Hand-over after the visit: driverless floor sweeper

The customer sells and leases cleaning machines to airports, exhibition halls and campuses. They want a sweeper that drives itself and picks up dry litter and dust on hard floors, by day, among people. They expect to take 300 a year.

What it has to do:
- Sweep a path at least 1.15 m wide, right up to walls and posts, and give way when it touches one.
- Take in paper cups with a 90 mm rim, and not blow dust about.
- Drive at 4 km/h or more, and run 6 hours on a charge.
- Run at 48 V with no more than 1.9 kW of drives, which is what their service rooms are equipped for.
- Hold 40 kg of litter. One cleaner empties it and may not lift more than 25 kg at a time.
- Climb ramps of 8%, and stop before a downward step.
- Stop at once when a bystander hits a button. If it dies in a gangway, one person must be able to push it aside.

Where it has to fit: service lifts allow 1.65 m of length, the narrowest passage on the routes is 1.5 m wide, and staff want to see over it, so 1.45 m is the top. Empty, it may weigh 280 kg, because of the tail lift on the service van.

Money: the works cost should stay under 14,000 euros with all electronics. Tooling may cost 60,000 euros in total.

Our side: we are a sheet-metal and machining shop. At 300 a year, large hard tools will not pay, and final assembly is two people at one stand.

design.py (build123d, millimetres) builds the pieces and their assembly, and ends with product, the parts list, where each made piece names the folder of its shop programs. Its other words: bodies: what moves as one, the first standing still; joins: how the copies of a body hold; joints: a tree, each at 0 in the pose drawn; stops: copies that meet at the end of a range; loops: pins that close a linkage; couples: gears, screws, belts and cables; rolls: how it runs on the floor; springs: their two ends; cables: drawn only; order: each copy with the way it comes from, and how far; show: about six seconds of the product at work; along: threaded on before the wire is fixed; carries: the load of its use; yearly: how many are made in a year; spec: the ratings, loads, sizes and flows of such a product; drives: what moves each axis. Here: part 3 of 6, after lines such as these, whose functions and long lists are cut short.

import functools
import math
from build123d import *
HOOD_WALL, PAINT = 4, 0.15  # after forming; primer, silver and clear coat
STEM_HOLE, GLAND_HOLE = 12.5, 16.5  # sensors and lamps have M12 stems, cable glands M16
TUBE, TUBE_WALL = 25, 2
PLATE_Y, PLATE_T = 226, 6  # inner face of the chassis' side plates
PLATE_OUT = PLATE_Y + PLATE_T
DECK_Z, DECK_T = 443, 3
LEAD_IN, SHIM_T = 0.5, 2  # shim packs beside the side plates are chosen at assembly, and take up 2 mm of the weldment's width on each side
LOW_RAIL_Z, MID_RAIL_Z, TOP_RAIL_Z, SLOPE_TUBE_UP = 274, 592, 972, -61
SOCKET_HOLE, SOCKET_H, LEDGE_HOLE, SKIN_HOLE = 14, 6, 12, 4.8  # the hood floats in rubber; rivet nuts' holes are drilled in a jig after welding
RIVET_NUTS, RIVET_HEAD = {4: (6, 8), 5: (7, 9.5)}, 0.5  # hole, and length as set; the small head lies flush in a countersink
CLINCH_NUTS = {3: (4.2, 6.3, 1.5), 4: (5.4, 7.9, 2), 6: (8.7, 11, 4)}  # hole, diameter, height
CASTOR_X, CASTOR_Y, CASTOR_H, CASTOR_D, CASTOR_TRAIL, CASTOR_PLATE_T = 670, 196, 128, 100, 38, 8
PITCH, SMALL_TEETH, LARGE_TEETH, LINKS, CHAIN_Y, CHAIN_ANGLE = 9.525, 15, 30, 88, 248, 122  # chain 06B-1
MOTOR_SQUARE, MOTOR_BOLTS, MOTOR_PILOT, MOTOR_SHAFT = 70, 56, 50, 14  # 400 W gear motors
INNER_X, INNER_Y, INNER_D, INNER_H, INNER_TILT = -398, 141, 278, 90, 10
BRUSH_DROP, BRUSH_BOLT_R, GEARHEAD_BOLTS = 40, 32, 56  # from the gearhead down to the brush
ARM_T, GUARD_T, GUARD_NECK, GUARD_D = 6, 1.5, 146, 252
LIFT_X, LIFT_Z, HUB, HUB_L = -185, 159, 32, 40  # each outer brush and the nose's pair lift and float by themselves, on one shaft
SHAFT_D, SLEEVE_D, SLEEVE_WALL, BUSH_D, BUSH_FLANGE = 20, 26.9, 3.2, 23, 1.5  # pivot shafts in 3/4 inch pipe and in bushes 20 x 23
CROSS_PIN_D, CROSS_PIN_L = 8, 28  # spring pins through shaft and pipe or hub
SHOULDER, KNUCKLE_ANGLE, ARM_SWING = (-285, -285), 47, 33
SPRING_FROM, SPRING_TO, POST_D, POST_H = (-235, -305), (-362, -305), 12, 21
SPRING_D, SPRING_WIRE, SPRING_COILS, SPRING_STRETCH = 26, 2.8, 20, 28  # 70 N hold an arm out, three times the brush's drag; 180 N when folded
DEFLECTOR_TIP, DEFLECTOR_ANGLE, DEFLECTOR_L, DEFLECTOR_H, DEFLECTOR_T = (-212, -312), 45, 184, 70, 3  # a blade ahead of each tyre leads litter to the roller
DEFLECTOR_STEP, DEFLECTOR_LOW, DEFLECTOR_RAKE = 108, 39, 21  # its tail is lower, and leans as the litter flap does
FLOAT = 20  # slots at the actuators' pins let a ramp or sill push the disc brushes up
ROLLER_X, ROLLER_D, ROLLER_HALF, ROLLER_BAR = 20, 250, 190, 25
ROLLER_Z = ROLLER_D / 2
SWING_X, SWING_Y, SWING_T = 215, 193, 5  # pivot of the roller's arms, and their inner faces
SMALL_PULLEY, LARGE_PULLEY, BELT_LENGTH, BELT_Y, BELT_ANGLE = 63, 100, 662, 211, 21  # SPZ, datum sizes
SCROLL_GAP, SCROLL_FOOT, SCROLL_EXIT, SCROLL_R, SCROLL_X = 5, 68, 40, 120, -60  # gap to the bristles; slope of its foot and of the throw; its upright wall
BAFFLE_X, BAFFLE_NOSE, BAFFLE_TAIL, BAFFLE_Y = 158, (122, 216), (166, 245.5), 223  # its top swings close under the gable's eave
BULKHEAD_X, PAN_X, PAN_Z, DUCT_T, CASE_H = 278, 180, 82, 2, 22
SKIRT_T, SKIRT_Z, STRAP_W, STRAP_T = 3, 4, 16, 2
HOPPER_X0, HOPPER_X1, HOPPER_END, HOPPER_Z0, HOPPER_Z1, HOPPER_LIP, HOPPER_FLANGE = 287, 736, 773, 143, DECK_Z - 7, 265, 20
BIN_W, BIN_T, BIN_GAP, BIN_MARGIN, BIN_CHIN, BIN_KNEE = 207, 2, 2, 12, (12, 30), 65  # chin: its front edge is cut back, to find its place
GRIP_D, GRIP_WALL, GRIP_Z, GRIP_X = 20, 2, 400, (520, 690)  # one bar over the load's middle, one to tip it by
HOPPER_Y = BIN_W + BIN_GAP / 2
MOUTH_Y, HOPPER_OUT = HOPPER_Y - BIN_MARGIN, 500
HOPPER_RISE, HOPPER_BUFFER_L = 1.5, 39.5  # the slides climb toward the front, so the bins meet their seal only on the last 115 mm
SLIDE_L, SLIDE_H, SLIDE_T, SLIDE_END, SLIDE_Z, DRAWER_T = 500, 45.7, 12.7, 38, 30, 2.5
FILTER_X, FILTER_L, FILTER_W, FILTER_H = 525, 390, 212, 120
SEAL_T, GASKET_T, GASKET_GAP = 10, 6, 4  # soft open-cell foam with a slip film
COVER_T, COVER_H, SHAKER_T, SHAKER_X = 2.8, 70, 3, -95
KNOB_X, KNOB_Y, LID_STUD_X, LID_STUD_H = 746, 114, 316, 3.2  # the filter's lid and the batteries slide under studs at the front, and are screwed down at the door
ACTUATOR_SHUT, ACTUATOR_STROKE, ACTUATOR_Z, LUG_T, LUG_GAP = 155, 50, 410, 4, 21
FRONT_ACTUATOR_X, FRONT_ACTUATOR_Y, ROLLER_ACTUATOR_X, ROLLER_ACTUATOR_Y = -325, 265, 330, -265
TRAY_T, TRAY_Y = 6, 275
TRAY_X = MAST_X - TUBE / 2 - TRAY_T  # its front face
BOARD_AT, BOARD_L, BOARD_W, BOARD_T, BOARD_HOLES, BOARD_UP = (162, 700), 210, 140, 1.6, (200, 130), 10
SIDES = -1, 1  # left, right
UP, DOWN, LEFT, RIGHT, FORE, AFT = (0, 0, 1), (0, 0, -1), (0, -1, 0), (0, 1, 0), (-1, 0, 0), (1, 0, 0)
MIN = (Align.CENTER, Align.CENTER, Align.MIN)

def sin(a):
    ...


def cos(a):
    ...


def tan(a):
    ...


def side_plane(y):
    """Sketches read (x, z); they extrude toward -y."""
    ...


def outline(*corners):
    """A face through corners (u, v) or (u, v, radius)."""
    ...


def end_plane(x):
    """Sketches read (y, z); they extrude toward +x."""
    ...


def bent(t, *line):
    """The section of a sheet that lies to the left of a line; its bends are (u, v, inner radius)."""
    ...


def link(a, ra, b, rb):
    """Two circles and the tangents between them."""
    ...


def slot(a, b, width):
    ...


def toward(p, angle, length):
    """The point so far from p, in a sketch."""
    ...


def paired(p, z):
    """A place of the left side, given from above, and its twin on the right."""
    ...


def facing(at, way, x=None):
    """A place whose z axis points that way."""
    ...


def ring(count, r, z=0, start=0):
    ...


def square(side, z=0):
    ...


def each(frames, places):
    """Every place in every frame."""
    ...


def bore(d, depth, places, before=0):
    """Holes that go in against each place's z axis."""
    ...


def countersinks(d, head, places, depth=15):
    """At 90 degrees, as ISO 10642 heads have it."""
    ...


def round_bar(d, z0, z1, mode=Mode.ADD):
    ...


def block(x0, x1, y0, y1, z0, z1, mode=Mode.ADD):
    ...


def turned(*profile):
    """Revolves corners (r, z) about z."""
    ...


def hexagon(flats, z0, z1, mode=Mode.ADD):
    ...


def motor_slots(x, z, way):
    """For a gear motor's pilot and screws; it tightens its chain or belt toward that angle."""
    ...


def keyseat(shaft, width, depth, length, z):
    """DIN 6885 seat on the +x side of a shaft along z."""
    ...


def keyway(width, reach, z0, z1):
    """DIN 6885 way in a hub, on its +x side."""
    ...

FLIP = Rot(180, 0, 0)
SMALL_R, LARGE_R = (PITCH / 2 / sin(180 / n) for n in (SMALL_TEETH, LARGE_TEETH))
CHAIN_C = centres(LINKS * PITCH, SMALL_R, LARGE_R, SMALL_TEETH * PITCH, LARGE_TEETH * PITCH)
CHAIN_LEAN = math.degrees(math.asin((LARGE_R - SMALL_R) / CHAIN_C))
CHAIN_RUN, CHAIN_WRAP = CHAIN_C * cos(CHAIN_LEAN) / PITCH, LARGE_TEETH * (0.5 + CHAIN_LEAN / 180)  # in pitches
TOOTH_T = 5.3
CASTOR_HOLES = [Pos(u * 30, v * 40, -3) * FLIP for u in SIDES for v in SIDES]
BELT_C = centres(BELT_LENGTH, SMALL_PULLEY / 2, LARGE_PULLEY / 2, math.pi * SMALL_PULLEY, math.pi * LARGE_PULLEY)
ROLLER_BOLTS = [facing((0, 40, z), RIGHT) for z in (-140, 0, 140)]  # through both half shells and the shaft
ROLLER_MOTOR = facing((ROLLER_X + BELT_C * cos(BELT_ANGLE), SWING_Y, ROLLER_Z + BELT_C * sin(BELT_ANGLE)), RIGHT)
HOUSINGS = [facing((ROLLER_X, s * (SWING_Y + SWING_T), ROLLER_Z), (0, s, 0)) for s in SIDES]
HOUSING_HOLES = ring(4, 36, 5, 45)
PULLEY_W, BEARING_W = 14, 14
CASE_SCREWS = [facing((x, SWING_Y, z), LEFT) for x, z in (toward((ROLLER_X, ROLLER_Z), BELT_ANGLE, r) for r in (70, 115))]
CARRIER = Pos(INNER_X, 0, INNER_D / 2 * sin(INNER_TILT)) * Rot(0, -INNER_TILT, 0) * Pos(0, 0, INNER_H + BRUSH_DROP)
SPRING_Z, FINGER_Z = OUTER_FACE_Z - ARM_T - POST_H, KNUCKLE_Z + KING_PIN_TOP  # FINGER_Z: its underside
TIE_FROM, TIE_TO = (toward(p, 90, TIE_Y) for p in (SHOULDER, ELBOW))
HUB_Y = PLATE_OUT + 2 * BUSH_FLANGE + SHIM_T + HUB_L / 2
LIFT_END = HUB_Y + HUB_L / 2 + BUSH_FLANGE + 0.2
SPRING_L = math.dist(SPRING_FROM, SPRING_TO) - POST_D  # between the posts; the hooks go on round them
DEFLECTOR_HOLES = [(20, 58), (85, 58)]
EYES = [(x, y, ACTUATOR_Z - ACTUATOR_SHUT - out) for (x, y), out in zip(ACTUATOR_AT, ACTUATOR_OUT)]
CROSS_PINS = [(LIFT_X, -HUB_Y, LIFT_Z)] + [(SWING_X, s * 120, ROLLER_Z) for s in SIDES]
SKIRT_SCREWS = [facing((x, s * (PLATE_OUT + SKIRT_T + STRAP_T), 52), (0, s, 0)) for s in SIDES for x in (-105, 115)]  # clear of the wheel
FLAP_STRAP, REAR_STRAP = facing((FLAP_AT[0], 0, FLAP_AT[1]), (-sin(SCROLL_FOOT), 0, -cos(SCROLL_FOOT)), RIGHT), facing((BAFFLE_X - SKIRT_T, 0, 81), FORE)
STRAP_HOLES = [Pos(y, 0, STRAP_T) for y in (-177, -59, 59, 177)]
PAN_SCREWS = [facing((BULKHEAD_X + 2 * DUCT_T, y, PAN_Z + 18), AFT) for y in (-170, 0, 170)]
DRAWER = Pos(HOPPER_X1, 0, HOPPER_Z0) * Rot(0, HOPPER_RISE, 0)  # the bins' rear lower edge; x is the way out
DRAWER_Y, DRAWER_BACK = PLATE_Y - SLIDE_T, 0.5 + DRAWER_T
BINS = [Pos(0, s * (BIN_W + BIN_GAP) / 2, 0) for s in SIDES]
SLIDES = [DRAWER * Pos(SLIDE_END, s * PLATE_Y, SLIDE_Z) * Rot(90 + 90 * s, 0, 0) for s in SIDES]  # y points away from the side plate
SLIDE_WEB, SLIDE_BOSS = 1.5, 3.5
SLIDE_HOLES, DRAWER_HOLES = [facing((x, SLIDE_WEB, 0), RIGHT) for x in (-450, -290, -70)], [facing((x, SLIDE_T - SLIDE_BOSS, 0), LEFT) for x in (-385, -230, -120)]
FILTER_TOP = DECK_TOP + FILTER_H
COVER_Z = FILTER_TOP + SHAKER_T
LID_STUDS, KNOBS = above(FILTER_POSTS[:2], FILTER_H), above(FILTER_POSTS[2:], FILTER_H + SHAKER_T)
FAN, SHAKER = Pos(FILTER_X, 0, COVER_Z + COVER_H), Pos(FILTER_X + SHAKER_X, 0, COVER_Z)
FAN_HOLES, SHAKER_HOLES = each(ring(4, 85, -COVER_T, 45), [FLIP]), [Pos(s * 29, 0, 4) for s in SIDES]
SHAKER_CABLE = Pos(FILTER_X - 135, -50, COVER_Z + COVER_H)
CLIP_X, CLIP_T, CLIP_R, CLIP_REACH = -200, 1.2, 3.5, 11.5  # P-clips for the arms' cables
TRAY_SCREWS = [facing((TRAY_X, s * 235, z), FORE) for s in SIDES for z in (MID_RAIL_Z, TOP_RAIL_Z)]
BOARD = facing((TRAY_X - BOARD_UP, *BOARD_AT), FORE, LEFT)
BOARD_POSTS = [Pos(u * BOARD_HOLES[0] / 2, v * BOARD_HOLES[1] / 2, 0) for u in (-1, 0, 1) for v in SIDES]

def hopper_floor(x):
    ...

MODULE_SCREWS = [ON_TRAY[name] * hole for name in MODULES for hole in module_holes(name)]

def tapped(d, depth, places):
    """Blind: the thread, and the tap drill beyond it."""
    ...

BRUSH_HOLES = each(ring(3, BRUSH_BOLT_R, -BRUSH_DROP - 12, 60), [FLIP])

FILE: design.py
def make_finger():
    """The lift's lever: it carries the knuckle, the tie, the buffer and the fixed end of the spring."""
    heel, inner, outer = LIFT_X + HUB / 2, HUB_L / 2 - HUB_Y, -HUB_L / 2 - HUB_Y
    (x, y), (post_x, post_y) = SPRING_TO, TIE_FROM
    with BuildPart() as finger:
        with BuildSketch(Plane.XY.offset(FINGER_Z)):
            add(outline((heel, inner, 2), (heel, outer, 2), (-215, outer - 3), (-265, SHOULDER[1] - 17, 20), (x - 12, y - 12, 10), (x - 12, y + 12, 10), (-345, -246, 10),
                        (post_x - 14, post_y + 14, 10), (post_x + 14, post_y + 14, 10), (post_x + 30, inner, 10)))
        extrude(amount=ARM_T)
        for d, p in (SHAFT_D, SHOULDER), (SHAFT_D, TIE_FROM), (POST_D, SPRING_TO), (CROSS_PIN_D + 1, CROSS_PINS[0]):  # the last lets a drift through
            bore(d + 0.2, 0, paired(p, FINGER_Z)[:1], ARM_T)
    return finger.part


def make_buffer_tab():
    with BuildPart() as tab:
        with BuildSketch():
            add(outline((FINGER_Z - LIFT_Z, -11), (FINGER_Z - LIFT_Z, 11), (-11, 11, 5), (-11, -11, 5)))
            Circle(3, mode=Mode.SUBTRACT)
        extrude(amount=-ARM_T)
    return tab.part


def slotted_lug(foot, eye, low):
    """Its weight hangs a lift on the pin, at the top of the slot."""
    with BuildPart() as lug:
        with BuildSketch(side_plane(LUG_T / 2)):
            add(outline(*foot, (eye[0] + 12, eye[1] + 11, 9), (eye[0] - 11, eye[1] + 11, 9)))
            add(slot(eye, low, 6.3), mode=Mode.SUBTRACT)
        extrude(amount=LUG_T)
    return lug.part


def make_lift_lug():
    x, _, z = EYES[0]
    return slotted_lug([(x - 16, FINGER_Z + ARM_T), (x + 22, FINGER_Z + ARM_T)], (x, z), (x, z - FLOAT))


def deflector_sheet(t, *corners):
    with BuildPart() as piece:
        with BuildSketch(side_plane(t / 2)):
            add(outline(*corners))
            with Locations(*DEFLECTOR_HOLES):
                Circle(4.5 / 2, mode=Mode.SUBTRACT)
        extrude(amount=t)
    return piece.part


def make_deflector():
    """Its tail runs in under the side plate, and ends inboard of the roller's end."""
    step, low = DEFLECTOR_STEP, DEFLECTOR_LOW
    return deflector_sheet(DEFLECTOR_T, (0, SKIRT_Z, 8), (DEFLECTOR_L, SKIRT_Z), (DEFLECTOR_L - DEFLECTOR_RAKE, low), (step, low, 3), (step, DEFLECTOR_H), (0, DEFLECTOR_H, 4))


def make_deflector_strap():
    (a, z), (b, _) = DEFLECTOR_HOLES
    return deflector_sheet(STRAP_T, *[(x, z + v * STRAP_W / 2, 2) for x, v in ((a - 15, -1), (b + 15, -1), (b + 15, 1), (a - 15, 1))])


# Shafts and pipe along z: from, to, and where pins cross them
BARS = {
    "Lift shaft": (-LIFT_END, LIFT_END, [CROSS_PINS[0][1]]),
    "Swing shaft": (ROLLER_ACTUATOR_Y - 22, PLATE_OUT + 2, [p[1] for p in CROSS_PINS[1:]]),
    "Swing tube": (BUSH_FLANGE + SHIM_T - PLATE_Y, PLATE_Y - BUSH_FLANGE - SHIM_T, [p[1] for p in CROSS_PINS[1:]]),
}


def pin_holes(name, d):
    return [facing((0, d / 2, z), RIGHT) for z in BARS[name][2]]


def pivot_shaft(name):
    """Its leading end is chamfered for the bushes."""
    with BuildPart() as shaft:
        round_bar(SHAFT_D, *BARS[name][:2])
        chamfer(shaft.edges().group_by(Axis.Z)[-1], 1)
        bore(CROSS_PIN_D, SHAFT_D, pin_holes(name, SHAFT_D))
        if name == "Lift shaft":
            tapped(6, 16, [Pos(0, 0, LIFT_END)])
    return shaft.part


def make_lift_shaft():
    return pivot_shaft("Lift shaft")


def make_swing_shaft():
    return pivot_shaft("Swing shaft")


def make_swing_tube():
    with BuildPart() as pipe:
        round_bar(SLEEVE_D, *BARS["Swing tube"][:2])
        round_bar(SLEEVE_D - 2 * SLEEVE_WALL, *BARS["Swing tube"][:2], Mode.SUBTRACT)
        bore(CROSS_PIN_D, SLEEVE_D, pin_holes("Swing tube", SLEEVE_D))
    return pipe.part


def make_swing_lever():
    pivot, eye = (SWING_X, ROLLER_Z), EYES[3][::2]
    with BuildPart() as lever:
        with BuildSketch(side_plane(LUG_T / 2)):
            add(link(pivot, SHAFT_D / 2 + 8, eye, 11))
            for centre, d in (pivot, SHAFT_D + 0.3), (eye, 6.2):
                with Locations(centre):
                    Circle(d / 2, mode=Mode.SUBTRACT)
        extrude(amount=LUG_T)
    return lever.part


CARRIER_Y, CARRIER_FROM, CARRIER_TO = PLATE_Y - BUSH_FLANGE - SHIM_T, -50, 120


def on_carrier(x, z):
    p = (CARRIER.inverse() * Pos(x, 0, z)).position
    return p.X, p.Z


def make_nose_carrier():
    pivot = on_carrier(LIFT_X, LIFT_Z)
    with BuildPart() as carrier:
        with BuildSketch(end_plane(CARRIER_FROM)):
            add(bent(ARM_T, (CARRIER_Y, -36), (CARRIER_Y, 0, 8), (-CARRIER_Y, 0, 8), (-CARRIER_Y, -36)))
        extrude(amount=CARRIER_TO - CARRIER_FROM)
        for y in (CARRIER_Y, ARM_T - CARRIER_Y):  # cheeks back to the pivot
            with BuildSketch(side_plane(y)):
                add(outline((40, -36), (90, pivot[1] - 19), (pivot[0] + 20, pivot[1] - 19, 18), (pivot[0] + 20, -15.5, 18), (40, -15.5)))
            extrude(amount=ARM_T)
        countersinks(BUSH_D, BUSH_D + 2 * LEAD_IN, [facing((pivot[0], s * CARRIER_Y, pivot[1]), (0, s, 0)) for s in SIDES], ARM_T)  # reamed for the bushes
        shafts = [Pos(0, s * INNER_Y, 0) for s in SIDES]
        bore(24, 10, shafts)
        bore(5.5, 10, each(shafts, square(GEARHEAD_BOLTS)))
    return carrier.part


def make_carrier_lug():
    x, _, z = EYES[2]
    return slotted_lug([(70, 0), (CARRIER_TO - 6, 0)], on_carrier(x, z), on_carrier(x, z - FLOAT))


# ---------------------------------------------------------------- roller
HOUSING_OUT = [(28.5, -16), (29, -15.5), (29, 0), (43.5, 0), (44, 0.5), (44, 5)]
HOUSING_SEAT = 23.49  # radius: 47 N7
HOUSING_BORE = [(24, -16), (HOUSING_SEAT, -15.5), (HOUSING_SEAT, 0), (20, 0)]
ROLLER_SHAFT_FROM, ROLLER_SHAFT_TO, ROLLER_SHAFT_D = -SWING_Y - SWING_T, BELT_Y + PULLEY_W / 2 - 0.5, 20.01  # 20 k6
ROLLER_SHOULDERS = ROLLER_SHAFT_FROM + BEARING_W + 1, SWING_Y + SWING_T - BEARING_W  # the driven end locates it; the gap at the other takes up the weldment's width
ROLLER_SHAFT_END = Pos(0, 0, ROLLER_SHAFT_TO)
PULLEY_KEY_Z, PULLEY_KEY_L = BELT_Y - 2, 14
GROOVE_UP, GROOVE_DOWN, GROOVE_W = 2, 9, 8.5  # ISO 4183 SPZ, about the datum line
GROOVE_ANGLES = {SMALL_PULLEY: 34, LARGE_PULLEY: 38}  # ISO 4183 SPZ: up to a datum size of 80, and above it


CASE_R, CASE_FRONT, ARM_FOOT = 53, ROLLER_X - 58, ROLLER_Z - 30  # a case shuts the belt off from the sweeping chamber
CASE_LINE = [BAFFLE_TAIL, (*BAFFLE_NOSE, DUCT_T), (CASE_FRONT, 168, CASE_R), (CASE_FRONT, 53.6, CASE_R), (BAFFLE_X + DUCT_T, ARM_FOOT)]
CASE_OUTLINE = [(*p[:2], *(r + DUCT_T for r in p[2:])) for p in CASE_LINE]
IDLER_TOP = ROLLER_Z + 28


def roller_arm(driven):
    x, z = ROLLER_MOTOR.position.X, ROLLER_MOTOR.position.Z
    if driven:
        edge = [*CASE_OUTLINE, (x + 44, ARM_FOOT, 24), (x + 44, z + 42, 14), (BAFFLE_TAIL[0] + 9, z + 42)]
    else:
        front, rear = ROLLER_X - 50, SWING_X + 26
        edge = [(front, ROLLER_Z + 50, 48), (front, ROLLER_Z - 50, 48), (90, ROLLER_Z - 50, 40), (135, ARM_FOOT, 40), (rear, ARM_FOOT, 24), (rear, IDLER_TOP, 24), (135, IDLER_TOP, 40), (90, ROLLER_Z + 50, 40)]
    with BuildPart() as arm:
        with BuildSketch(side_plane(SWING_Y + SWING_T if driven else -SWING_Y)):
            add(outline(*edge))
            with Locations((ROLLER_X, ROLLER_Z)):
                Circle(58.2 / 2, mode=Mode.SUBTRACT)
            with Locations((SWING_X, ROLLER_Z)):
                Circle(SLEEVE_D / 2 + 0.15, mode=Mode.SUBTRACT)
            if driven:
                add(motor_slots(x, z, 0), mode=Mode.SUBTRACT)
        extrude(amount=SWING_T)
        bore(5, 12, each(HOUSINGS, HOUSING_HOLES))
        if driven:
            countersinks(4.5, 9, CASE_SCREWS)
    return arm.part


def make_drive_arm():
    return roller_arm(True)


def make_idler_arm():
    return roller_arm(False)


def make_belt_hoop():
    with BuildPart() as hoop:
        with BuildSketch(side_plane(SWING_Y + SWING_T + CASE_H)):
            add(bent(DUCT_T, *CASE_LINE))
        extrude(amount=CASE_H)
    return hoop.part


def make_belt_lid():
    with BuildPart() as lid:
        with BuildSketch(side_plane(SWING_Y + SWING_T + CASE_H + DUCT_T)):
            add(outline(*CASE_OUTLINE))
            with Locations((ROLLER_X, ROLLER_Z)):  # the end screw's head turns in it, and the washer laps it
                Circle(6, mode=Mode.SUBTRACT)
        extrude(amount=DUCT_T)
        bore(4, 40, CASE_SCREWS)
    return lid.part


def make_baffle():
    """The chamber's rear wall: it ties the arms together, carries the rear skirt, and shuts the motor's bay from side plate to belt case."""
    with BuildPart() as baffle:
        with BuildSketch(side_plane(SWING_Y)):
            add(bent(DUCT_T, BAFFLE_TAIL, (*BAFFLE_NOSE, DUCT_T), (BAFFLE_X, 168, DUCT_T), (BAFFLE_X, 70)))
        extrude(amount=SWING_Y + BAFFLE_Y)
        block(BAFFLE_X - 1, BAFFLE_X + 5, -SWING_Y - SWING_T - 0.3, -SWING_Y, 0, IDLER_TOP + 0.3, Mode.SUBTRACT)  # straddles the idler arm
        bore(CLINCH_NUTS[4][0], 12, each([REAR_STRAP], STRAP_HOLES))
    return baffle.part


def make_bearing_housing():
    with BuildPart() as housing:
        turned(*HOUSING_OUT, (HOUSING_BORE[-1][0], 5), *HOUSING_BORE[::-1])
        countersinks(5.5, 11.3, HOUSING_HOLES)
    return housing.part


def make_roller_shaft():
    with BuildPart() as shaft:
        r, (left, right) = ROLLER_SHAFT_D / 2, ROLLER_SHOULDERS
        turned((0, ROLLER_SHAFT_FROM), (r - 0.5, ROLLER_SHAFT_FROM), (r, ROLLER_SHAFT_FROM + 0.5), (r, left), (ROLLER_BAR / 2, left),
               (ROLLER_BAR / 2, right), (r, right), (r, ROLLER_SHAFT_TO - 0.5), (r - 0.5, ROLLER_SHAFT_TO), (0, ROLLER_SHAFT_TO))
        keyseat(SHAFT_D, 6, 3.5, PULLEY_KEY_L, PULLEY_KEY_Z)
        tapped(6, 16, [ROLLER_SHAFT_END])
        bore(6.6, 60, ROLLER_BOLTS)
    return shaft.part


def groove(datum):
    """Rim and V-groove, from the outer face inward."""
    top, root = datum / 2 + GROOVE_UP, datum / 2 - GROOVE_DOWN
    wide, narrow = (GROOVE_W / 2 + k * tan(GROOVE_ANGLES[datum] / 2) for k in (GROOVE_UP, -GROOVE_DOWN))
    return [(top, PULLEY_W / 2), (top, wide), (root, narrow), (root, -narrow), (top, -wide), (top, -PULLEY_W / 2)]


def make_motor_pulley():
    with BuildPart() as pulley:
        turned((0, PULLEY_W / 2), *groove(SMALL_PULLEY), (0, -PULLEY_W / 2))
        countersinks(MOTOR_SHAFT, MOTOR_SHAFT + 2 * LEAD_IN, [FLIP * Pos(0, 0, PULLEY_W / 2)], PULLEY_W)
        keyway(5, 9.3, -20, 20)
    return pulley.part


PULLEY_BORE, PULLEY_NECK, PULLEY_END = 20.02, 28, SWING_Y + SWING_T - BELT_Y  # the neck bears on the bearing's inner ring


def make_roller_pulley():
    with BuildPart() as pulley:
        r = PULLEY_BORE / 2
        turned((r, PULLEY_W / 2), *groove(LARGE_PULLEY), (PULLEY_NECK / 2, -PULLEY_W / 2), (PULLEY_NECK / 2, PULLEY_END), (r + LEAD_IN, PULLEY_END), (r, PULLEY_END + LEAD_IN))
        keyway(6, 12.8, -20, 20)
    return pulley.part


def make_belly_pan():
    """Hangs on the bulkhead alone, 3 clear of each side plate."""
    x = BULKHEAD_X + 2 * DUCT_T
    with BuildPart() as pan:
        with BuildSketch(side_plane(0)):
            add(bent(DUCT_T, (PAN_X, PAN_Z), (x, PAN_Z, DUCT_T), (x, PAN_Z + 30)))
        extrude(amount=PLATE_Y - 3, both=True)
        bore(SKIN_HOLE, 5, PAN_SCREWS)
    return pan.part


def cross_skirt(length, slits):
    """Hangs from a strap; the litter flap is slit into fingers that let a cup through."""
    y = PLATE_Y - 2
    with BuildPart() as skirt:
        with BuildSketch(Plane.XY.offset(-SKIRT_T)):
            add(outline((-y, -10), (y, -10), (y, length), (-y, length)))
            if slits:
                with Locations((0, length)):
                    with GridLocations(2 * y / (slits + 1), 1, slits, 1):
                        SlotOverall(2 * (length - 20), 3, rotation=90, mode=Mode.SUBTRACT)
        extrude(amount=SKIRT_T)
        bore(4.5, 10, STRAP_HOLES)
    return skirt.part


def make_litter_flap():
    return cross_skirt(round((FLAP_STRAP.position.Z - SKIRT_Z) / sin(SCROLL_FOOT)), 7)


def make_rear_skirt():
    return cross_skirt(REAR_STRAP.position.Z - SKIRT_Z, 0)


def make_cross_strap():
    with BuildPart() as strap:
        with BuildSketch():
            RectangleRounded(2 * PLATE_Y - 12, STRAP_W, 2)
        extrude(amount=STRAP_T)
        bore(4.5, 5, STRAP_HOLES)
    return strap.part


def make_side_skirt():
    with BuildPart() as skirt:
        with BuildSketch(side_plane(-PLATE_OUT)):
            front, rear = SKIRT_SCREWS[0].position.X - 13, BAFFLE_X + 7
            add(outline((front, SKIRT_Z, 8), (rear, SKIRT_Z, 8), (rear, 61), (front, 61)))
        extrude(amount=SKIRT_T)
        bore(4.5, 10, SKIRT_SCREWS[:2])
    return skirt.part


def make_side_strap():
    with BuildPart() as strap:
        with BuildSketch(side_plane(-PLATE_OUT - SKIRT_T)):
            a, b = (place.position for place in SKIRT_SCREWS[:2])
            with Locations(((a.X + b.X) / 2, a.Z)):
                RectangleRounded(b.X - a.X + 26, STRAP_W, 2)
        extrude(amount=STRAP_T)
        bore(4.5, 10, SKIRT_SCREWS[:2])
    return strap.part


# ---------------------------------------------------------------- hopper and filter
HANDLE_W, HANDLE_OUT, HANDLE_D, HANDLE_R = 160, 33, 8, 12
CHIN_X, CHIN_LEAN = HOPPER_X0 + BIN_CHIN[0], math.degrees(math.atan2(*BIN_CHIN))
BIN_LINE = [(HOPPER_X0, HOPPER_Z1 - 2 * BIN_T - 0.5), (HOPPER_X0, hopper_floor(CHIN_X) + BIN_CHIN[1], BIN_T), (CHIN_X, hopper_floor(CHIN_X), BIN_T), (HOPPER_X1, HOPPER_Z0, BIN_T),
            (*toward((HOPPER_X1, HOPPER_Z0), 90 - HOPPER_RISE, BIN_KNEE), BIN_T), (HOPPER_END, HOPPER_Z1, BIN_T), (HOPPER_END - HOPPER_FLANGE, HOPPER_Z1)]


def make_hopper_tub():
    """Floor, front and back of one bin."""
    with BuildPart() as tub:
        with BuildSketch(side_plane(0)):
            add(bent(BIN_T, *BIN_LINE))
        extrude(amount=BIN_W / 2 - BIN_T, both=True)
        block(HOPPER_X0 - 1, HOPPER_X0 + 3, BIN_MARGIN - BIN_W / 2, BIN_W / 2 - BIN_MARGIN, HOPPER_LIP, HOPPER_Z1, Mode.SUBTRACT)
    return tub.part


def hopper_side(s):
    y, top = BIN_W / 2, BIN_LINE[0][1]
    line = [(s * y, HOPPER_Z1 - 20), (s * y, HOPPER_Z1, BIN_T), (s * (y - HOPPER_FLANGE), HOPPER_Z1)]
    with BuildPart() as side:
        with BuildSketch(end_plane(HOPPER_X0)):
            add(bent(BIN_T, *line[::s]))
        extrude(amount=HOPPER_END - HOPPER_FLANGE - 0.5 - HOPPER_X0)
        with BuildSketch(side_plane(s * (y - BIN_T / 2))):
            add(outline(*[(*p[:2], *(r + BIN_T for r in p[2:])) for p in BIN_LINE[:5]], (HOPPER_END - 0.7, top)))
        extrude(amount=BIN_T / 2, both=True)
    return side.part


def make_left_hopper_side():
    return hopper_side(-1)


def make_right_hopper_side():
    return hopper_side(1)


GRIP_L = BIN_W - 2 * BIN_T


def make_hopper_handle():
    """A bar across the bin, along z."""
    with BuildPart() as handle:
        Cylinder(GRIP_D / 2, GRIP_L)
        Cylinder(GRIP_D / 2 - GRIP_WALL, GRIP_L, mode=Mode.SUBTRACT)
    return handle.part


def make_drawer():
    """Its four walls flare, and lead each bin to its place."""
    front, back, y, t = round((CHIN_X - HOPPER_X1) / cos(HOPPER_RISE)) - 1, DRAWER_BACK, DRAWER_Y, DRAWER_T
    corner = front - t * tan(45 - CHIN_LEAN / 2), -t
    with BuildPart() as drawer:
        with BuildSketch(side_plane(0)):
            add(bent(t, toward(corner, 90 + CHIN_LEAN, 28), (*corner, t), (back, -t, t), (back, 47, t), (back + 8, 62)))
        extrude(amount=y - 3 * t, both=True)
        with BuildSketch(end_plane(front + 2 * t)):
            wall = [(y, -t, t), (y, 57, t), (PLATE_Y - 3, 72)]
            add(bent(t, *[(-p[0], *p[1:]) for p in wall[::-1]], *wall))
        extrude(amount=back - 5 * t - front)
        with BuildSketch():
            with Locations(*[(front / 2, place.position.Y) for place in BINS]):
                RectangleRounded(-front - 70, BIN_W - 55, 20)
        extrude(amount=-t, mode=Mode.SUBTRACT)
        bore(4, 2 * SLIDE_BOSS, each([DRAWER.inverse()], each(SLIDES, DRAWER_HOLES)))
    return drawer.part


def make_drawer_handle():
    with BuildPart() as handle:
        with BuildLine() as path:
            FilletPolyline((0, -HANDLE_W / 2), (HANDLE_OUT, -HANDLE_W / 2), (HANDLE_OUT, HANDLE_W / 2), (0, HANDLE_W / 2), radius=HANDLE_R)
        with BuildSketch(end_plane(0)):
            with Locations((-HANDLE_W / 2, 0)):
                Circle(HANDLE_D / 2)
        sweep(path=path.wire())
    return handle.part


def make_hopper_seal():
    """Foam under the deck; the bins' flanges squeeze it from 10 to 7."""
    with BuildPart() as seal:
        with BuildSketch(Plane.XY.offset(DECK_Z - SEAL_T)):
            x = BULKHEAD_X + DUCT_T + SEAL_T
            edge = [(x, HOPPER_Y), (HOPPER_END, HOPPER_Y, 3)], [(x, HOPPER_Y - HOPPER_FLANGE), (HOPPER_END - HOPPER_FLANGE, HOPPER_Y - HOPPER_FLANGE, 3)]
            outer, inner = ([*run, *[(p[0], -p[1], *p[2:]) for p in run[::-1]]] for run in edge)
            add(outline(*outer, *inner[::-1]))
        extrude(amount=SEAL_T)
    return seal.part


def make_lip_seal():
    """Foam round the bins' mouths, squeezed from 10 to 7."""
    with BuildPart() as seal:
        x = BULKHEAD_X + DUCT_T
        block(x, x + SEAL_T, -HOPPER_Y, HOPPER_Y, HOPPER_LIP - 2 - HOPPER_FLANGE, DECK_Z)
        for s in SIDES:
            block(x, x + SEAL_T, s * (BIN_MARGIN + BIN_GAP / 2), s * MOUTH_Y, HOPPER_LIP - 2, DECK_Z, Mode.SUBTRACT)
    return seal.part


def make_filter_gasket():
    """Foam under and over the filter's collar; the posts let the lid squeeze it from 6 to 4."""
    with BuildPart() as gasket:
        with BuildSketch():
            RectangleRounded(FILTER_L, FILTER_W, 3)
            RectangleRounded(FILTER_L - 32, FILTER_W - 32, 3, mode=Mode.SUBTRACT)
        extrude(amount=GASKET_T)
    return gasket.part


COVER_L, COVER_W = FILTER_L, 238  # over the flange
TUB_L, TUB_W, TUB_R, TUB_DRAFT, INLET_D = 356, 214, 45, 6, 130


def make_shaker_frame():
    """Lies on the filter's frame and shakes it. With two knobs undone, it is drawn out between the door's posts by its hand slot."""
    bar, reach = FILTER_X + SHAKER_X, TUB_L / 2 - 10
    with BuildPart() as frame:
        with BuildSketch(Plane.XY.offset(FILTER_TOP)):
            y = KNOB_Y + 10
            add(outline((LID_STUD_X - 12, -y, 2), (KNOB_X + 26, -y, 10), (KNOB_X + 26, y, 10), (LID_STUD_X - 12, y, 2)))
            for start, end in (FILTER_X - reach, bar - 40), (bar + 40, FILTER_X + reach):
                with Locations(((start + end) / 2, 0)):
                    RectangleRounded(end - start, FILTER_W - 36, 12, mode=Mode.SUBTRACT)
            with Locations((KNOB_X, 0)):
                SlotOverall(100, 26, rotation=90, mode=Mode.SUBTRACT)
            add([slot((LID_STUD_X - 20, s * KNOB_Y), (LID_STUD_X, s * KNOB_Y), 8.6) for s in SIDES], mode=Mode.SUBTRACT)
        extrude(amount=SHAKER_T)
        bore(6.6, 10, KNOBS)
        bore(4, 10, each([SHAKER], SHAKER_HOLES))
    return frame.part


def cover_body(wall):
    """The filter cover's outside, or with a wall the room under it."""
    with BuildPart() as body:
        with BuildSketch(Plane.XY.offset(-10)):
            RectangleRounded(COVER_L + 60, COVER_W + 60, 10)
        extrude(amount=10 + COVER_T - wall)
        inset = wall / cos(TUB_DRAFT)
        with BuildSketch():
            RectangleRounded(TUB_L - 2 * inset, TUB_W - 2 * inset, TUB_R - inset)
        extrude(amount=COVER_H - wall, taper=TUB_DRAFT)
        fillet(body.edges().group_by(Axis.Z)[-1], 18 - wall)
        fillet(body.faces().filter_by(Plane.XY).sort_by(Axis.Z)[1].inner_wires()[0].edges(), 3 + wall)
    return body.part


COVER = Pos(FILTER_X, 0, COVER_Z)
COVER_HOLES = [(5.5, each([FAN], ring(4, 85, 0, 45))), (GLAND_HOLE, [SHAKER_CABLE])]


def make_filter_cover():
    with BuildPart() as cover:
        add(cover_body(0))
        add(cover_body(COVER_T), mode=Mode.SUBTRACT)
        Box(COVER_L, COVER_W, 2 * COVER_H, align=MIN, mode=Mode.INTERSECT)
        round_bar(INLET_D, 20, 2 * COVER_H, Mode.SUBTRACT)
        for d, places in COVER_HOLES:
            bore(d, 5, each([COVER.inverse()], places))
    return cover.part


# ---------------------------------------------------------------- tray and board
def make_tray():
    """Thick enough for its threads, and to spread the drivers' heat."""
    with BuildPart() as tray:
        with BuildSketch(end_plane(TRAY_X)):
            with Locations((0, (MID_RAIL_Z + TOP_RAIL_Z) / 2)):
                RectangleRounded(2 * TRAY_Y, TOP_RAIL_Z - MID_RAIL_Z + TUBE, 6)
        extrude(amount=TRAY_T)
        bore(5.5, TRAY_T, TRAY_SCREWS)
        bore(4, 8, MODULE_SCREWS)
        bore(3, 20, each([BOARD], BOARD_POSTS))
    return tray.part


def make_brush_board():
    with BuildPart() as board:
        Box(BOARD_L, BOARD_W, BOARD_T, align=MIN)
        bore(3.2, 0, BOARD_POSTS, BOARD_T)
    return board.part

def make_arm_spring():
    """Tension spring with hooks, at its fitted length."""
    with BuildPart() as spring:
        round_bar(SPRING_D, 0, SPRING_L)
        round_bar(SPRING_D - 2 * SPRING_WIRE, 0, SPRING_L, Mode.SUBTRACT)
    return spring.part


# ---------------------------------------------------------------- standard parts
PITCHES = {3: 0.5, 4: 0.7, 5: 0.8, 6: 1, 8: 1.25, 10: 1.5, 12: 1, 16: 1.5, 22: 1.5}
CAP_HEADS = {3: (5.5, 2.5), 4: (7, 3), 5: (8.5, 4), 6: (10, 5), 8: (13, 6)}  # diameter and socket
BUTTON_HEADS = {3: (5.7, 2), 4: (7.6, 2.5), 5: (9.5, 3), 6: (10.5, 4)}
NUTS = {3: (5.5, 2.4, 4), 4: (7, 3.2, 5), 5: (8, 4.7, 6.2), 6: (10, 5.2, 7), 12: (18, 6, 6), 16: (24, 8, 8), 22: (27, 6, 6)}  # flats, height of the hexagon and of the whole


@functools.cache
def screw(standard):
    kind, size = standard.split()
    d, length = (float(n) for n in size.strip("M").split("x"))
    with BuildPart() as piece:
        round_bar(d, -length, 0)
        if kind == "ISO4762":
            head, socket = CAP_HEADS[d]
            turned((0, 0), (head / 2, 0), (head / 2, 0.9 * d), (head / 2 - 0.1 * d, d), (0, d))
            hexagon(socket, d / 2, d, Mode.SUBTRACT)
        elif kind == "ISO7380":
            head, socket = BUTTON_HEADS[d]
            turned((0, 0), (head / 2, 0), (head / 2, 0.1 * d), (0.7 * d, 0.38 * d), (0.45 * d, 0.55 * d), (0, 0.55 * d))
            hexagon(socket, 0.15 * d, d, Mode.SUBTRACT)
        elif kind == "ISO10642":
            turned((0, 0), (1.12 * d, 0), (0, -1.12 * d))
            hexagon(BUTTON_HEADS[d][1], -0.4 * d, 0, Mode.SUBTRACT)
        elif kind == "ISO4026":
            hexagon(d / 2, -d / 2, 0, Mode.SUBTRACT)
        else:  # pan head, for plastics
            turned((0, 0), (6.6 / 2, 0), (6.6 / 2, 2.9, 1.5), (0, 2.9))
    return piece.part


@functools.cache
def nut(d):
    flats, high, whole = NUTS[d]
    with BuildPart() as piece:
        hexagon(flats, 0, high)
        round_bar(flats - 0.5, 0, whole)
        round_bar(d, 0, whole, Mode.SUBTRACT)
    return piece.part


def sleeve(inner, outer, high):
    """Washers and spacers."""
    with BuildPart() as piece:
        round_bar(outer, 0, high)
        round_bar(inner, 0, high, Mode.SUBTRACT)
    return piece.part


def bearing_ring(inner, outer, high):
    with BuildPart() as piece:
        turned((inner / 2, 0, 0.8), (outer / 2, 0, 0.8), (outer / 2, high, 0.8), (inner / 2, high, 0.8))
    return piece.part


def flanged_bush(inner, outer, length, flange, thick):
    """The flange stands on z = 0."""
    with BuildPart() as bush:
        turned((inner / 2 + 0.05, thick), (flange / 2, thick), (flange / 2, 0), (outer / 2, 0), (outer / 2, thick - length), (inner / 2 + 0.05, thick - length))
    return bush.part


def key(width, length):
    """DIN 6885 A."""
    with BuildPart() as piece:
        with BuildSketch():
            SlotOverall(length, width)
        extrude(amount=width)
        chamfer(piece.faces().sort_by(Axis.Z)[0].edges() + piece.faces().sort_by(Axis.Z)[-1].edges(), 0.3)
    return piece.part


def make_circlip():
    with BuildPart() as clip:
        with BuildSketch():
            with Locations((0, 0.6)):
                Circle(14.35)
            with Locations((-4.1, -13.7), (4.1, -13.7)):
                RectangleRounded(4, 4.4, 1)
            Circle(23.9 / 2, mode=Mode.SUBTRACT)
            Rectangle(4.2, 20, align=(Align.CENTER, Align.MAX), mode=Mode.SUBTRACT)
        extrude(amount=1.2)
    return clip.part


def shoulder_screw(d, length, thread, reach, head, high):
    with BuildPart() as piece:
        turned((0, -reach), (thread / 2, -reach), (thread / 2, 0), (d / 2 - 0.02, 0), (d / 2 - 0.02, length), (head / 2, length), (head / 2, length + high), (0, length + high))
        hexagon(d / 2, length + high / 2, length + high, Mode.SUBTRACT)
    return piece.part


def standoff(d, flats, high, stud):
    with BuildPart() as piece:
        hexagon(flats, 0, high)
        round_bar(d, -stud, 0)
        round_bar(d, high - 2.4 * d, high, Mode.SUBTRACT)
    return piece.part


def rivet_nut(d):
    """Its face is the origin. The collar that setting folds behind the wall is left off"""
    hole, length = RIVET_NUTS[d]
    r, neck = hole / 2, length - d - 0.5
    with BuildPart() as piece:
        turned((d / 2 + 0.3, 0), (r + RIVET_HEAD, 0), (r, -RIVET_HEAD), (r, -length), (d / 2, -length), (d / 2, -neck), (d / 2 + 0.3, -neck))
    return piece.part


def clinch_nut(d):
    hole, body, high = CLINCH_NUTS[d]
    with BuildPart() as piece:
        turned((d / 2, -0.9), (hole / 2, -0.9), (hole / 2, 0), (body / 2, 0), (body / 2, high), (d / 2, high))
    return piece.part


def clinch_stud(d, length):
    with BuildPart() as piece:
        round_bar(d, 0, length)
    return piece.part


GLAND_THREAD = 12


def make_gland():
    """As tightened, with room for the thickest cable."""
    with BuildPart() as gland:
        round_bar(16, -GLAND_THREAD, 18)
        hexagon(19, 0, 5.5)
        hexagon(19, 8, 18)
        turned((0, 18), (9.4, 18), (9.4, 23, 4), (0, 23))
        round_bar(8.4, -GLAND_THREAD, 23, Mode.SUBTRACT)
    return gland.part


def make_gland_nut():
    with BuildPart() as piece:
        hexagon(22, 0, 5)
        round_bar(16, 0, 5, Mode.SUBTRACT)
    return piece.part


def make_cable_clip():
    with BuildPart() as clip:
        with BuildSketch(side_plane(0)):
            add(outline((0, 0), (CLIP_REACH + 5, 0), (CLIP_REACH + 5, 2 * CLIP_T), (0, 2 * CLIP_T)))
            with Locations((0, CLIP_R + CLIP_T)):
                Circle(CLIP_R + CLIP_T)
                Circle(CLIP_R, mode=Mode.SUBTRACT)
        extrude(amount=5, both=True)
        bore(4.4, 0, [Pos(CLIP_REACH, 0, 0)], 2 * CLIP_T)
    return clip.part


def make_cable_duct():
    """With its lid on; its slots are left off"""
    with BuildPart() as duct:
        block(-140, 140, -20, 20, 0, 100)
        block(-140, 140, -18.5, 18.5, 1.5, 98.5, Mode.SUBTRACT)
    return duct.part


def make_hopper_buffer():
    with BuildPart() as piece:
        turned((0, 0), (12.5, 0), (12.5, HOPPER_BUFFER_L, 2), (0, HOPPER_BUFFER_L))
    return piece.part


def buffer(d, high, stud, thread=6):
    with BuildPart() as piece:
        turned((0, -stud), (thread / 2, -stud), (thread / 2, 0), (d / 2, 0), (d / 2, high, 2), (0, high))
    return piece.part


def grommet(hole, sheet, inside):
    r = hole / 2
    with BuildPart() as piece:
        turned((inside / 2, 2), (r + 3, 2, 1), (r + 3, 0), (r, 0), (r, -sheet), (r + 1, -sheet), (r, -sheet - 2), (inside / 2, -sheet - 2))  # pushed in by its tapered lip
    return piece.part


COLLAR_D, COLLAR_L = 8, HOOD_WALL + 4


def make_ledge_collar():
    """Takes the screw's force, and leaves the hood free in the grommet."""
    with BuildPart() as collar:
        turned((2.7, 0), (9, 0), (9, 1), (COLLAR_D / 2, 1), (COLLAR_D / 2, 1 + COLLAR_L), (2.7, 1 + COLLAR_L))
    return collar.part


BALL_D, BALL_DROP = 8, 9


def make_ball_stud():
    """Hangs from z = 0, on a hexagon."""
    with BuildPart() as piece:
        round_bar(5, -BALL_DROP, 10)
        hexagon(8, -2, 0)
        with Locations((0, 0, -BALL_DROP)):
            Sphere(BALL_D / 2)
    return piece.part


def make_hood_socket():
    """Snaps into the top rail's wall, and round the ball."""
    r, wall, ball = SOCKET_HOLE / 2, TUBE_WALL, SOCKET_H - BALL_DROP
    with BuildPart() as piece:
        turned((5, SOCKET_H), (9.5, SOCKET_H), (9.5, 0), (r, 0), (r, -wall), (r + 0.8, -wall), (r - 1, ball - 7), (BALL_D / 2, ball - 7), (BALL_D / 2, ball + 1), (3, ball + 3), (5, SOCKET_H - 2.5))
    return piece.part


def make_star_knob():
    with BuildPart() as knob:
        with BuildSketch(Plane.XY.offset(10)):
            Circle(12.5)
            with PolarLocations(14, 7):
                Circle(3.8, mode=Mode.SUBTRACT)
        extrude(amount=8)
        round_bar(12, 0, 10)
        round_bar(6, -12, 0)
    return knob.part


CHAIN_ROLLER, CHAIN_PLATE, CHAIN_INSIDE, CHAIN_OUTSIDE = 6.35, 8.26, 5.72, 10.7
GEARHEAD_L, TRACTION_L, ROLLER_MOTOR_L = 62, 200, 170
DRIVE_KEY_Z, PULLEY_Z = 32, BELT_Y - SWING_Y
BRUSH_KEY_Z, GEARHEAD_H, BRUSH_MOTOR_D, BRUSH_MOTOR_H = -26.5, 52, 63, 110
ACTUATOR_MOTOR_X = -38


def teeth(count, outer):
    """A 06B sprocket's rim; a gap points along +x."""
    seat, flank, half = 0.505 * CHAIN_ROLLER, 0.12 * CHAIN_ROLLER * (count + 2), 70 - 45 / count
    r = PITCH / 2 / sin(180 / count)
    end, centre = (Vector(r - k * cos(half), k * sin(half)) for k in (seat, seat + flank))
    on, tip = (centre + (end - centre).rotate(Axis.Z, math.degrees(k / flank)) for k in (2.5, 5))
    with BuildSketch(mode=Mode.PRIVATE) as gap:
        with BuildLine():
            ThreePointArc(end, (r - seat, 0), (end.X, -end.Y))
            for s in SIDES:
                ThreePointArc(*[(p.X, s * p.Y) for p in (end, on, tip)])
            Polyline(tip, (r + 6, tip.Y), (r + 6, -tip.Y), (tip.X, -tip.Y))
        make_face()
    with BuildSketch(Plane.XY.offset(-TOOTH_T / 2)) as rim:
        Circle(outer / 2)
        with PolarLocations(0, count):
            add(gap.sketch, mode=Mode.SUBTRACT)
    extrude(rim.sketch, amount=TOOTH_T)


SET_SCREW = facing((17, 0, DRIVE_KEY_Z + PLATE_Y - CHAIN_Y + 2.5), AFT)


def make_motor_sprocket():
    with BuildPart() as sprocket:
        teeth(SMALL_TEETH, 49.7)
        round_bar(34, 0, 25 - TOOTH_T / 2)
        round_bar(MOTOR_SHAFT, -5, 25, Mode.SUBTRACT)
        keyway(5, 9.3, -5, 25)
        bore(5, 10, [SET_SCREW])
    return sprocket.part


def make_wheel_sprocket():
    with BuildPart() as sprocket:
        teeth(LARGE_TEETH, 95.2)
        round_bar(58.1, -5, 5, Mode.SUBTRACT)
        bore(5.5, 5, ring(4, 35), 5)
    return sprocket.part


def chain_pins():
    top = Vector(0, 1).rotate(Axis.Z, CHAIN_LEAN)
    low, far = Vector(top.X, -top.Y), Vector(CHAIN_C, 0)
    pins = []
    for s in range(LINKS):
        if s < CHAIN_RUN:
            pins.append(top * SMALL_R + top.rotate(Axis.Z, -90) * s * PITCH)
        elif s < CHAIN_RUN + CHAIN_WRAP:
            pins.append(far + top.rotate(Axis.Z, (CHAIN_RUN - s) * 360 / LARGE_TEETH) * LARGE_R)
        elif s < 2 * CHAIN_RUN + CHAIN_WRAP:
            pins.append(far + low * LARGE_R + low.rotate(Axis.Z, -90) * (s - CHAIN_RUN - CHAIN_WRAP) * PITCH)
        else:
            pins.append(low.rotate(Axis.Z, (2 * CHAIN_RUN + CHAIN_WRAP - s) * 360 / SMALL_TEETH) * SMALL_R)
    return pins


def make_chain():
    """Its link plates are drawn as two bands"""
    with BuildPart() as chain:
        with BuildSketch(Plane.XY.offset(CHAIN_INSIDE / 2), Plane.XY.offset(-CHAIN_OUTSIDE / 2)):
            for s, mode in ((1, Mode.ADD), (-1, Mode.SUBTRACT)):
                add(link((0, 0), SMALL_R + s * CHAIN_PLATE / 2, (CHAIN_C, 0), LARGE_R + s * CHAIN_PLATE / 2), mode=mode)
        extrude(amount=(CHAIN_OUTSIDE - CHAIN_INSIDE) / 2)
        with Locations(*chain_pins()):
            Cylinder(CHAIN_ROLLER / 2, CHAIN_INSIDE)
    return chain.part


def make_belt():
    """A link belt: it opens at any link, so it goes on with the roller in place. Drawn as one band"""
    r = LARGE_PULLEY / 2
    with BuildPart() as belt:
        with BuildSketch(Plane.XZ):
            add(outline(*[(-r - up, s * (GROOVE_W / 2 + up * tan(GROOVE_ANGLES[LARGE_PULLEY] / 2))) for up, s in ((GROOVE_UP, 1), (GROOVE_UP, -1), (GROOVE_UP - 8, -1), (GROOVE_UP - 8, 1))]))
        lean = math.degrees(math.asin((LARGE_PULLEY - SMALL_PULLEY) / 2 / BELT_C))
        with BuildLine() as datum:
            near, far = (r * sin(lean), r * cos(lean)), (BELT_C + SMALL_PULLEY / 2 * sin(lean), SMALL_PULLEY / 2 * cos(lean))
            RadiusArc((-r, 0), near, r)
            Line(near, far)
            RadiusArc(far, (BELT_C + SMALL_PULLEY / 2, 0), SMALL_PULLEY / 2)
        sweep(path=datum.wire())
        mirror(about=Plane.XZ)
    return belt.part


def square_gearmotor(length):
    """Planetary gearhead, brushless motor, and the cover of its brake or sensors."""
    with BuildPart() as motor:
        with BuildSketch():
            RectangleRounded(MOTOR_SQUARE, MOTOR_SQUARE, 8)
        extrude(amount=-16)
        round_bar(66, -GEARHEAD_L, -16)
        with BuildSketch(Plane.XY.offset(-GEARHEAD_L)):
            RectangleRounded(60, 60, 9)
        extrude(amount=GEARHEAD_L + 40 - length)
        round_bar(56, -length, 40 - length)
        if length == TRACTION_L:  # the brake's release lever
            block(-44, -20, -5, 5, 14 - length, 20 - length)
        round_bar(MOTOR_PILOT, 0, 3)
        round_bar(17.1, -20, 3, Mode.SUBTRACT)
        bore(6, 14, square(MOTOR_BOLTS))
    return motor.part


def motor_shaft(shoulder, end, key_z, key_l):
    """Points along +z."""
    with BuildPart() as shaft:
        turned((0, -19.9), (8.5, -19.9), (8.5, shoulder), (MOTOR_SHAFT / 2, shoulder), (MOTOR_SHAFT / 2, end - 0.5), (MOTOR_SHAFT / 2 - 0.5, end), (0, end))
        keyseat(MOTOR_SHAFT, 5, 3, key_l, key_z)
        bore(5, 12.5, [Pos(0, 0, end)])
    return shaft.part


def make_brush_gearmotor():
    with BuildPart() as motor:
        block(-44, 69, -38, 38, 0, GEARHEAD_H)
        fillet(motor.edges().filter_by(Axis.Z), 3)
        with Locations((0, 0, GEARHEAD_H)):
            Cylinder(BRUSH_MOTOR_D / 2, BRUSH_MOTOR_H, align=MIN)
        chamfer(motor.edges().group_by(Axis.Z)[-1], 1.5)
        round_bar(17.1, 0, 20, Mode.SUBTRACT)
        bore(5, 13, each(square(GEARHEAD_BOLTS), [FLIP]))
    return motor.part


WORM_OFFSET, WORM_Z, WORM_END = -31, 34, 44 + BRUSH_MOTOR_H


def make_nose_gearmotor():
    """Its motor lies aft, so that it clears the sensor slot when the brush is lifted."""
    with BuildPart() as motor:
        block(-44, 44, WORM_OFFSET - 33, 38, 0, 2 * WORM_Z)
        fillet(motor.edges().filter_by(Axis.Z), 3)
        with Locations(facing((44, WORM_OFFSET, WORM_Z), AFT)):
            Cylinder(BRUSH_MOTOR_D / 2, BRUSH_MOTOR_H, align=MIN)
        chamfer(motor.edges().group_by(Axis.X)[-1], 1.5)
        round_bar(17.1, 0, 20, Mode.SUBTRACT)
        bore(5, 13, each(square(GEARHEAD_BOLTS), [FLIP]))
    return motor.part


def disc_brush(d, high, top):
    """Tufts that flare from a moulded disc."""
    with BuildPart() as brush:
        turned((15, 0), (top / 2, 0), (d / 2, 5 - high, 2), (d / 2 - 5, -high), (d / 2 - 32, -high), (42, -12), (15, -12))
        bore(6.6, 12, each([Pos(0, 0, BRUSH_DROP)], BRUSH_HOLES))
    return brush.part


INSERT_FROM, INSERT_TO = 18, 32
ROLLER_INSERTS = [facing((0, INSERT_FROM, bolt.position.Z), LEFT) for bolt in ROLLER_BOLTS]


def roller_half(inserts):
    """Six rows of tufts in half a core. Three bolts free both halves, which are lifted out through the deck's lid."""
    with BuildPart() as half:
        with BuildSketch():
            with PolarLocations(0, 6, 15, 180):
                add(outline((50, -5), (ROLLER_D / 2, -11), (ROLLER_D / 2, 11), (50, 5)))
            Circle(ROLLER_D / 2, mode=Mode.INTERSECT)
            Circle(55)
            with Locations((0, 0.5)):
                Rectangle(ROLLER_D, ROLLER_D, align=(Align.CENTER, Align.MIN), mode=Mode.INTERSECT)
            Circle(ROLLER_BAR / 2, mode=Mode.SUBTRACT)
        extrude(amount=ROLLER_HALF, both=True)
        bore(66, 11, [Pos(0, 0, ROLLER_HALF), FLIP * Pos(0, 0, ROLLER_HALF)])  # laps the housings, and keeps thread out of the bearings
        if inserts:
            bore(6.6, 0, ROLLER_INSERTS, INSERT_FROM)
            bore(6, INSERT_TO - INSERT_FROM, ROLLER_INSERTS)
        else:
            bore(6.6, 40, ROLLER_BOLTS)
            bore(11, 0, ROLLER_BOLTS, 20)
    return half.part


CASTOR_HUB, CASTOR_CROWN = 44, -13
CASTOR_AXLE = facing((CASTOR_TRAIL, 0, CASTOR_D / 2 - CASTOR_H), RIGHT)


def make_castor_top():
    with BuildPart() as top:
        with BuildSketch():
            RectangleRounded(85, 100, 7.5)
        extrude(amount=-3)
        turned((0, -3), (23, -3), (29.5, -7.9), (6, -7.9), (6, -15.7), (9, -15.7), (6, -18.7), (0, -18.7))  # race and king pin
        bore(9, 3, CASTOR_HOLES)
    return top.part


def make_castor_fork():
    y, axle = CASTOR_HUB / 2, CASTOR_D / 2 - CASTOR_H
    with BuildPart() as fork:
        with BuildSketch(end_plane(-60)):
            add(bent(2.5, (-y, -100), (-y, CASTOR_CROWN - 2.5, 4), (y, CASTOR_CROWN - 2.5, 4), (y, -100)))
        extrude(amount=120)
        with BuildSketch(side_plane(0)):
            add(outline((-32, CASTOR_CROWN), (-32, -23), (CASTOR_TRAIL - 4, axle - 15, 10), (CASTOR_TRAIL + 16, axle - 10, 10), (32, CASTOR_CROWN)))
        extrude(amount=30, both=True, mode=Mode.INTERSECT)
        turned((6.1, CASTOR_CROWN), (32, CASTOR_CROWN), (29.5, -8), (6.1, -8))
        round_bar(12.2, -20, 0, Mode.SUBTRACT)
        with Locations(CASTOR_AXLE):
            Cylinder(5, CASTOR_HUB + 5)
        with BuildSketch(*[Plane(CASTOR_AXLE).offset(k) for k in (y + 2.5, -y - 9)]):
            RegularPolygon(8, 6, major_radius=False)
        extrude(amount=6.5)
    return fork.part


def make_castor_wheel():
    half = [(5.1, CASTOR_HUB / 2 - 0.2), (11, CASTOR_HUB / 2 - 0.2), (11, 8), (33, 8), (38, 16), (CASTOR_D / 2, 16, 5)]
    with BuildPart() as wheel:
        turned(*half, *[(p[0], -p[1], *p[2:]) for p in half[::-1]])
    return wheel.part


def make_actuator():
    """The rear pin is the origin; the rod points along +z."""
    with BuildPart() as housing:
        with BuildSketch(Plane.XY.offset(14)):
            with Locations((ACTUATOR_MOTOR_X / 2, 0)):
                SlotCenterToCenter(-ACTUATOR_MOTOR_X, 44)
        extrude(amount=30)
        fillet(housing.edges().group_by(Axis.Z)[0] + housing.edges().group_by(Axis.Z)[-1], 2.5)
        with Locations((ACTUATOR_MOTOR_X, 0, 44)):
            Cylinder(17, 58, align=MIN)
        round_bar(33, 44, ACTUATOR_SHUT - 18)
        block(-10, 10, -10, 10, 0, 14)
        with Locations(Rot(90, 0, 0)):
            Cylinder(10, 20)
            Cylinder(3.1, 20, mode=Mode.SUBTRACT)
        round_bar(20.2, 43, ACTUATOR_SHUT, Mode.SUBTRACT)
    return housing.part


def make_actuator_rod():
    with BuildPart() as rod:
        turned((0, 44), (10, 44), (10, ACTUATOR_SHUT + 8), (8, ACTUATOR_SHUT + 10), (0, ACTUATOR_SHUT + 10))
        bore(6.2, 10, [facing((0, 0, ACTUATOR_SHUT), RIGHT)], 10)
    return rod.part


FAN_R, FAN_H, FAN_FLOOR, FAN_OUTLET = 118, 96, 8, 190


def make_fan():
    with BuildPart() as fan:
        for wall, z, mode in ((0, 0, Mode.ADD), (3, FAN_FLOOR, Mode.SUBTRACT)):
            with BuildSketch(Plane.XY.offset(z)):
                Circle(FAN_R - wall)
                add(outline((0, wall - FAN_R), (FAN_OUTLET, wall - FAN_R), (FAN_OUTLET, -10 - wall), (0, -10 - wall)))
            extrude(amount=FAN_H - z - wall, mode=mode)
        with Locations((FAN_OUTLET - 2, -FAN_R / 2 - 5, 0)):  # finger guard
            with GridLocations(1, 10, 1, 10):
                Box(4, 2, FAN_H, align=MIN)
        round_bar(INLET_D, 0, FAN_FLOOR, Mode.SUBTRACT)
        round_bar(92, FAN_H, FAN_H + 70)
        round_bar(12.1, FAN_FLOOR, FAN_H + 40, Mode.SUBTRACT)
        bore(5, FAN_FLOOR, each([Pos(0, 0, COVER_T)], FAN_HOLES))
    return fan.part


def make_impeller():
    with BuildPart() as impeller:
        round_bar(200, 80, 83)
        round_bar(12, 70, FAN_H + 39.9)
        with BuildSketch(Plane.XY.offset(14)):
            with PolarLocations(0, 9):
                add(outline((48, 0), (92, -36), (93.5, -34), (49.5, 2)))
        extrude(amount=66)
    return impeller.part


SHAKER_AXIS = facing((0, 0, 28), RIGHT)


def make_shaker():
    with BuildPart() as motor:
        block(-36, 36, -22, 22, 0, 4)
        block(-14, 14, -22, 22, 4, 14)
        with Locations(SHAKER_AXIS):
            Cylinder(21, 70)
        bore(6.1, 20, [SHAKER_AXIS * Pos(0, 0, 35)])
        bore(4.5, 4, SHAKER_HOLES)
    return motor.part


def make_shaker_weight():
    with BuildPart() as weight:
        round_bar(6, 15.1, 50)
        with Locations((7, 0, 38)):
            Cylinder(13, 10, align=MIN)
    return weight.part


def slide_member(web, flange, reach, holes):
    """A channel from the slide's rear end forward: where its web lies across the slide, its flanges' heights, and how far they reach."""
    with BuildPart() as member:
        block(-SLIDE_L, 0, *web, -flange[1], flange[1])
        for s in SIDES:
            block(-SLIDE_L, 0, *reach, s * flange[0], s * flange[1])
        if holes:
            bore(9, SLIDE_T, holes, SLIDE_T)  # they let a key through
    return member.part


SLIDE_STEP = HOPPER_OUT / 2
CATCH_L, CATCH_H, CATCH_WINDOW = 45, 6, (32, 20)  # each slide locks itself when it is shut; a thumb on its lever, behind the drawer, frees it
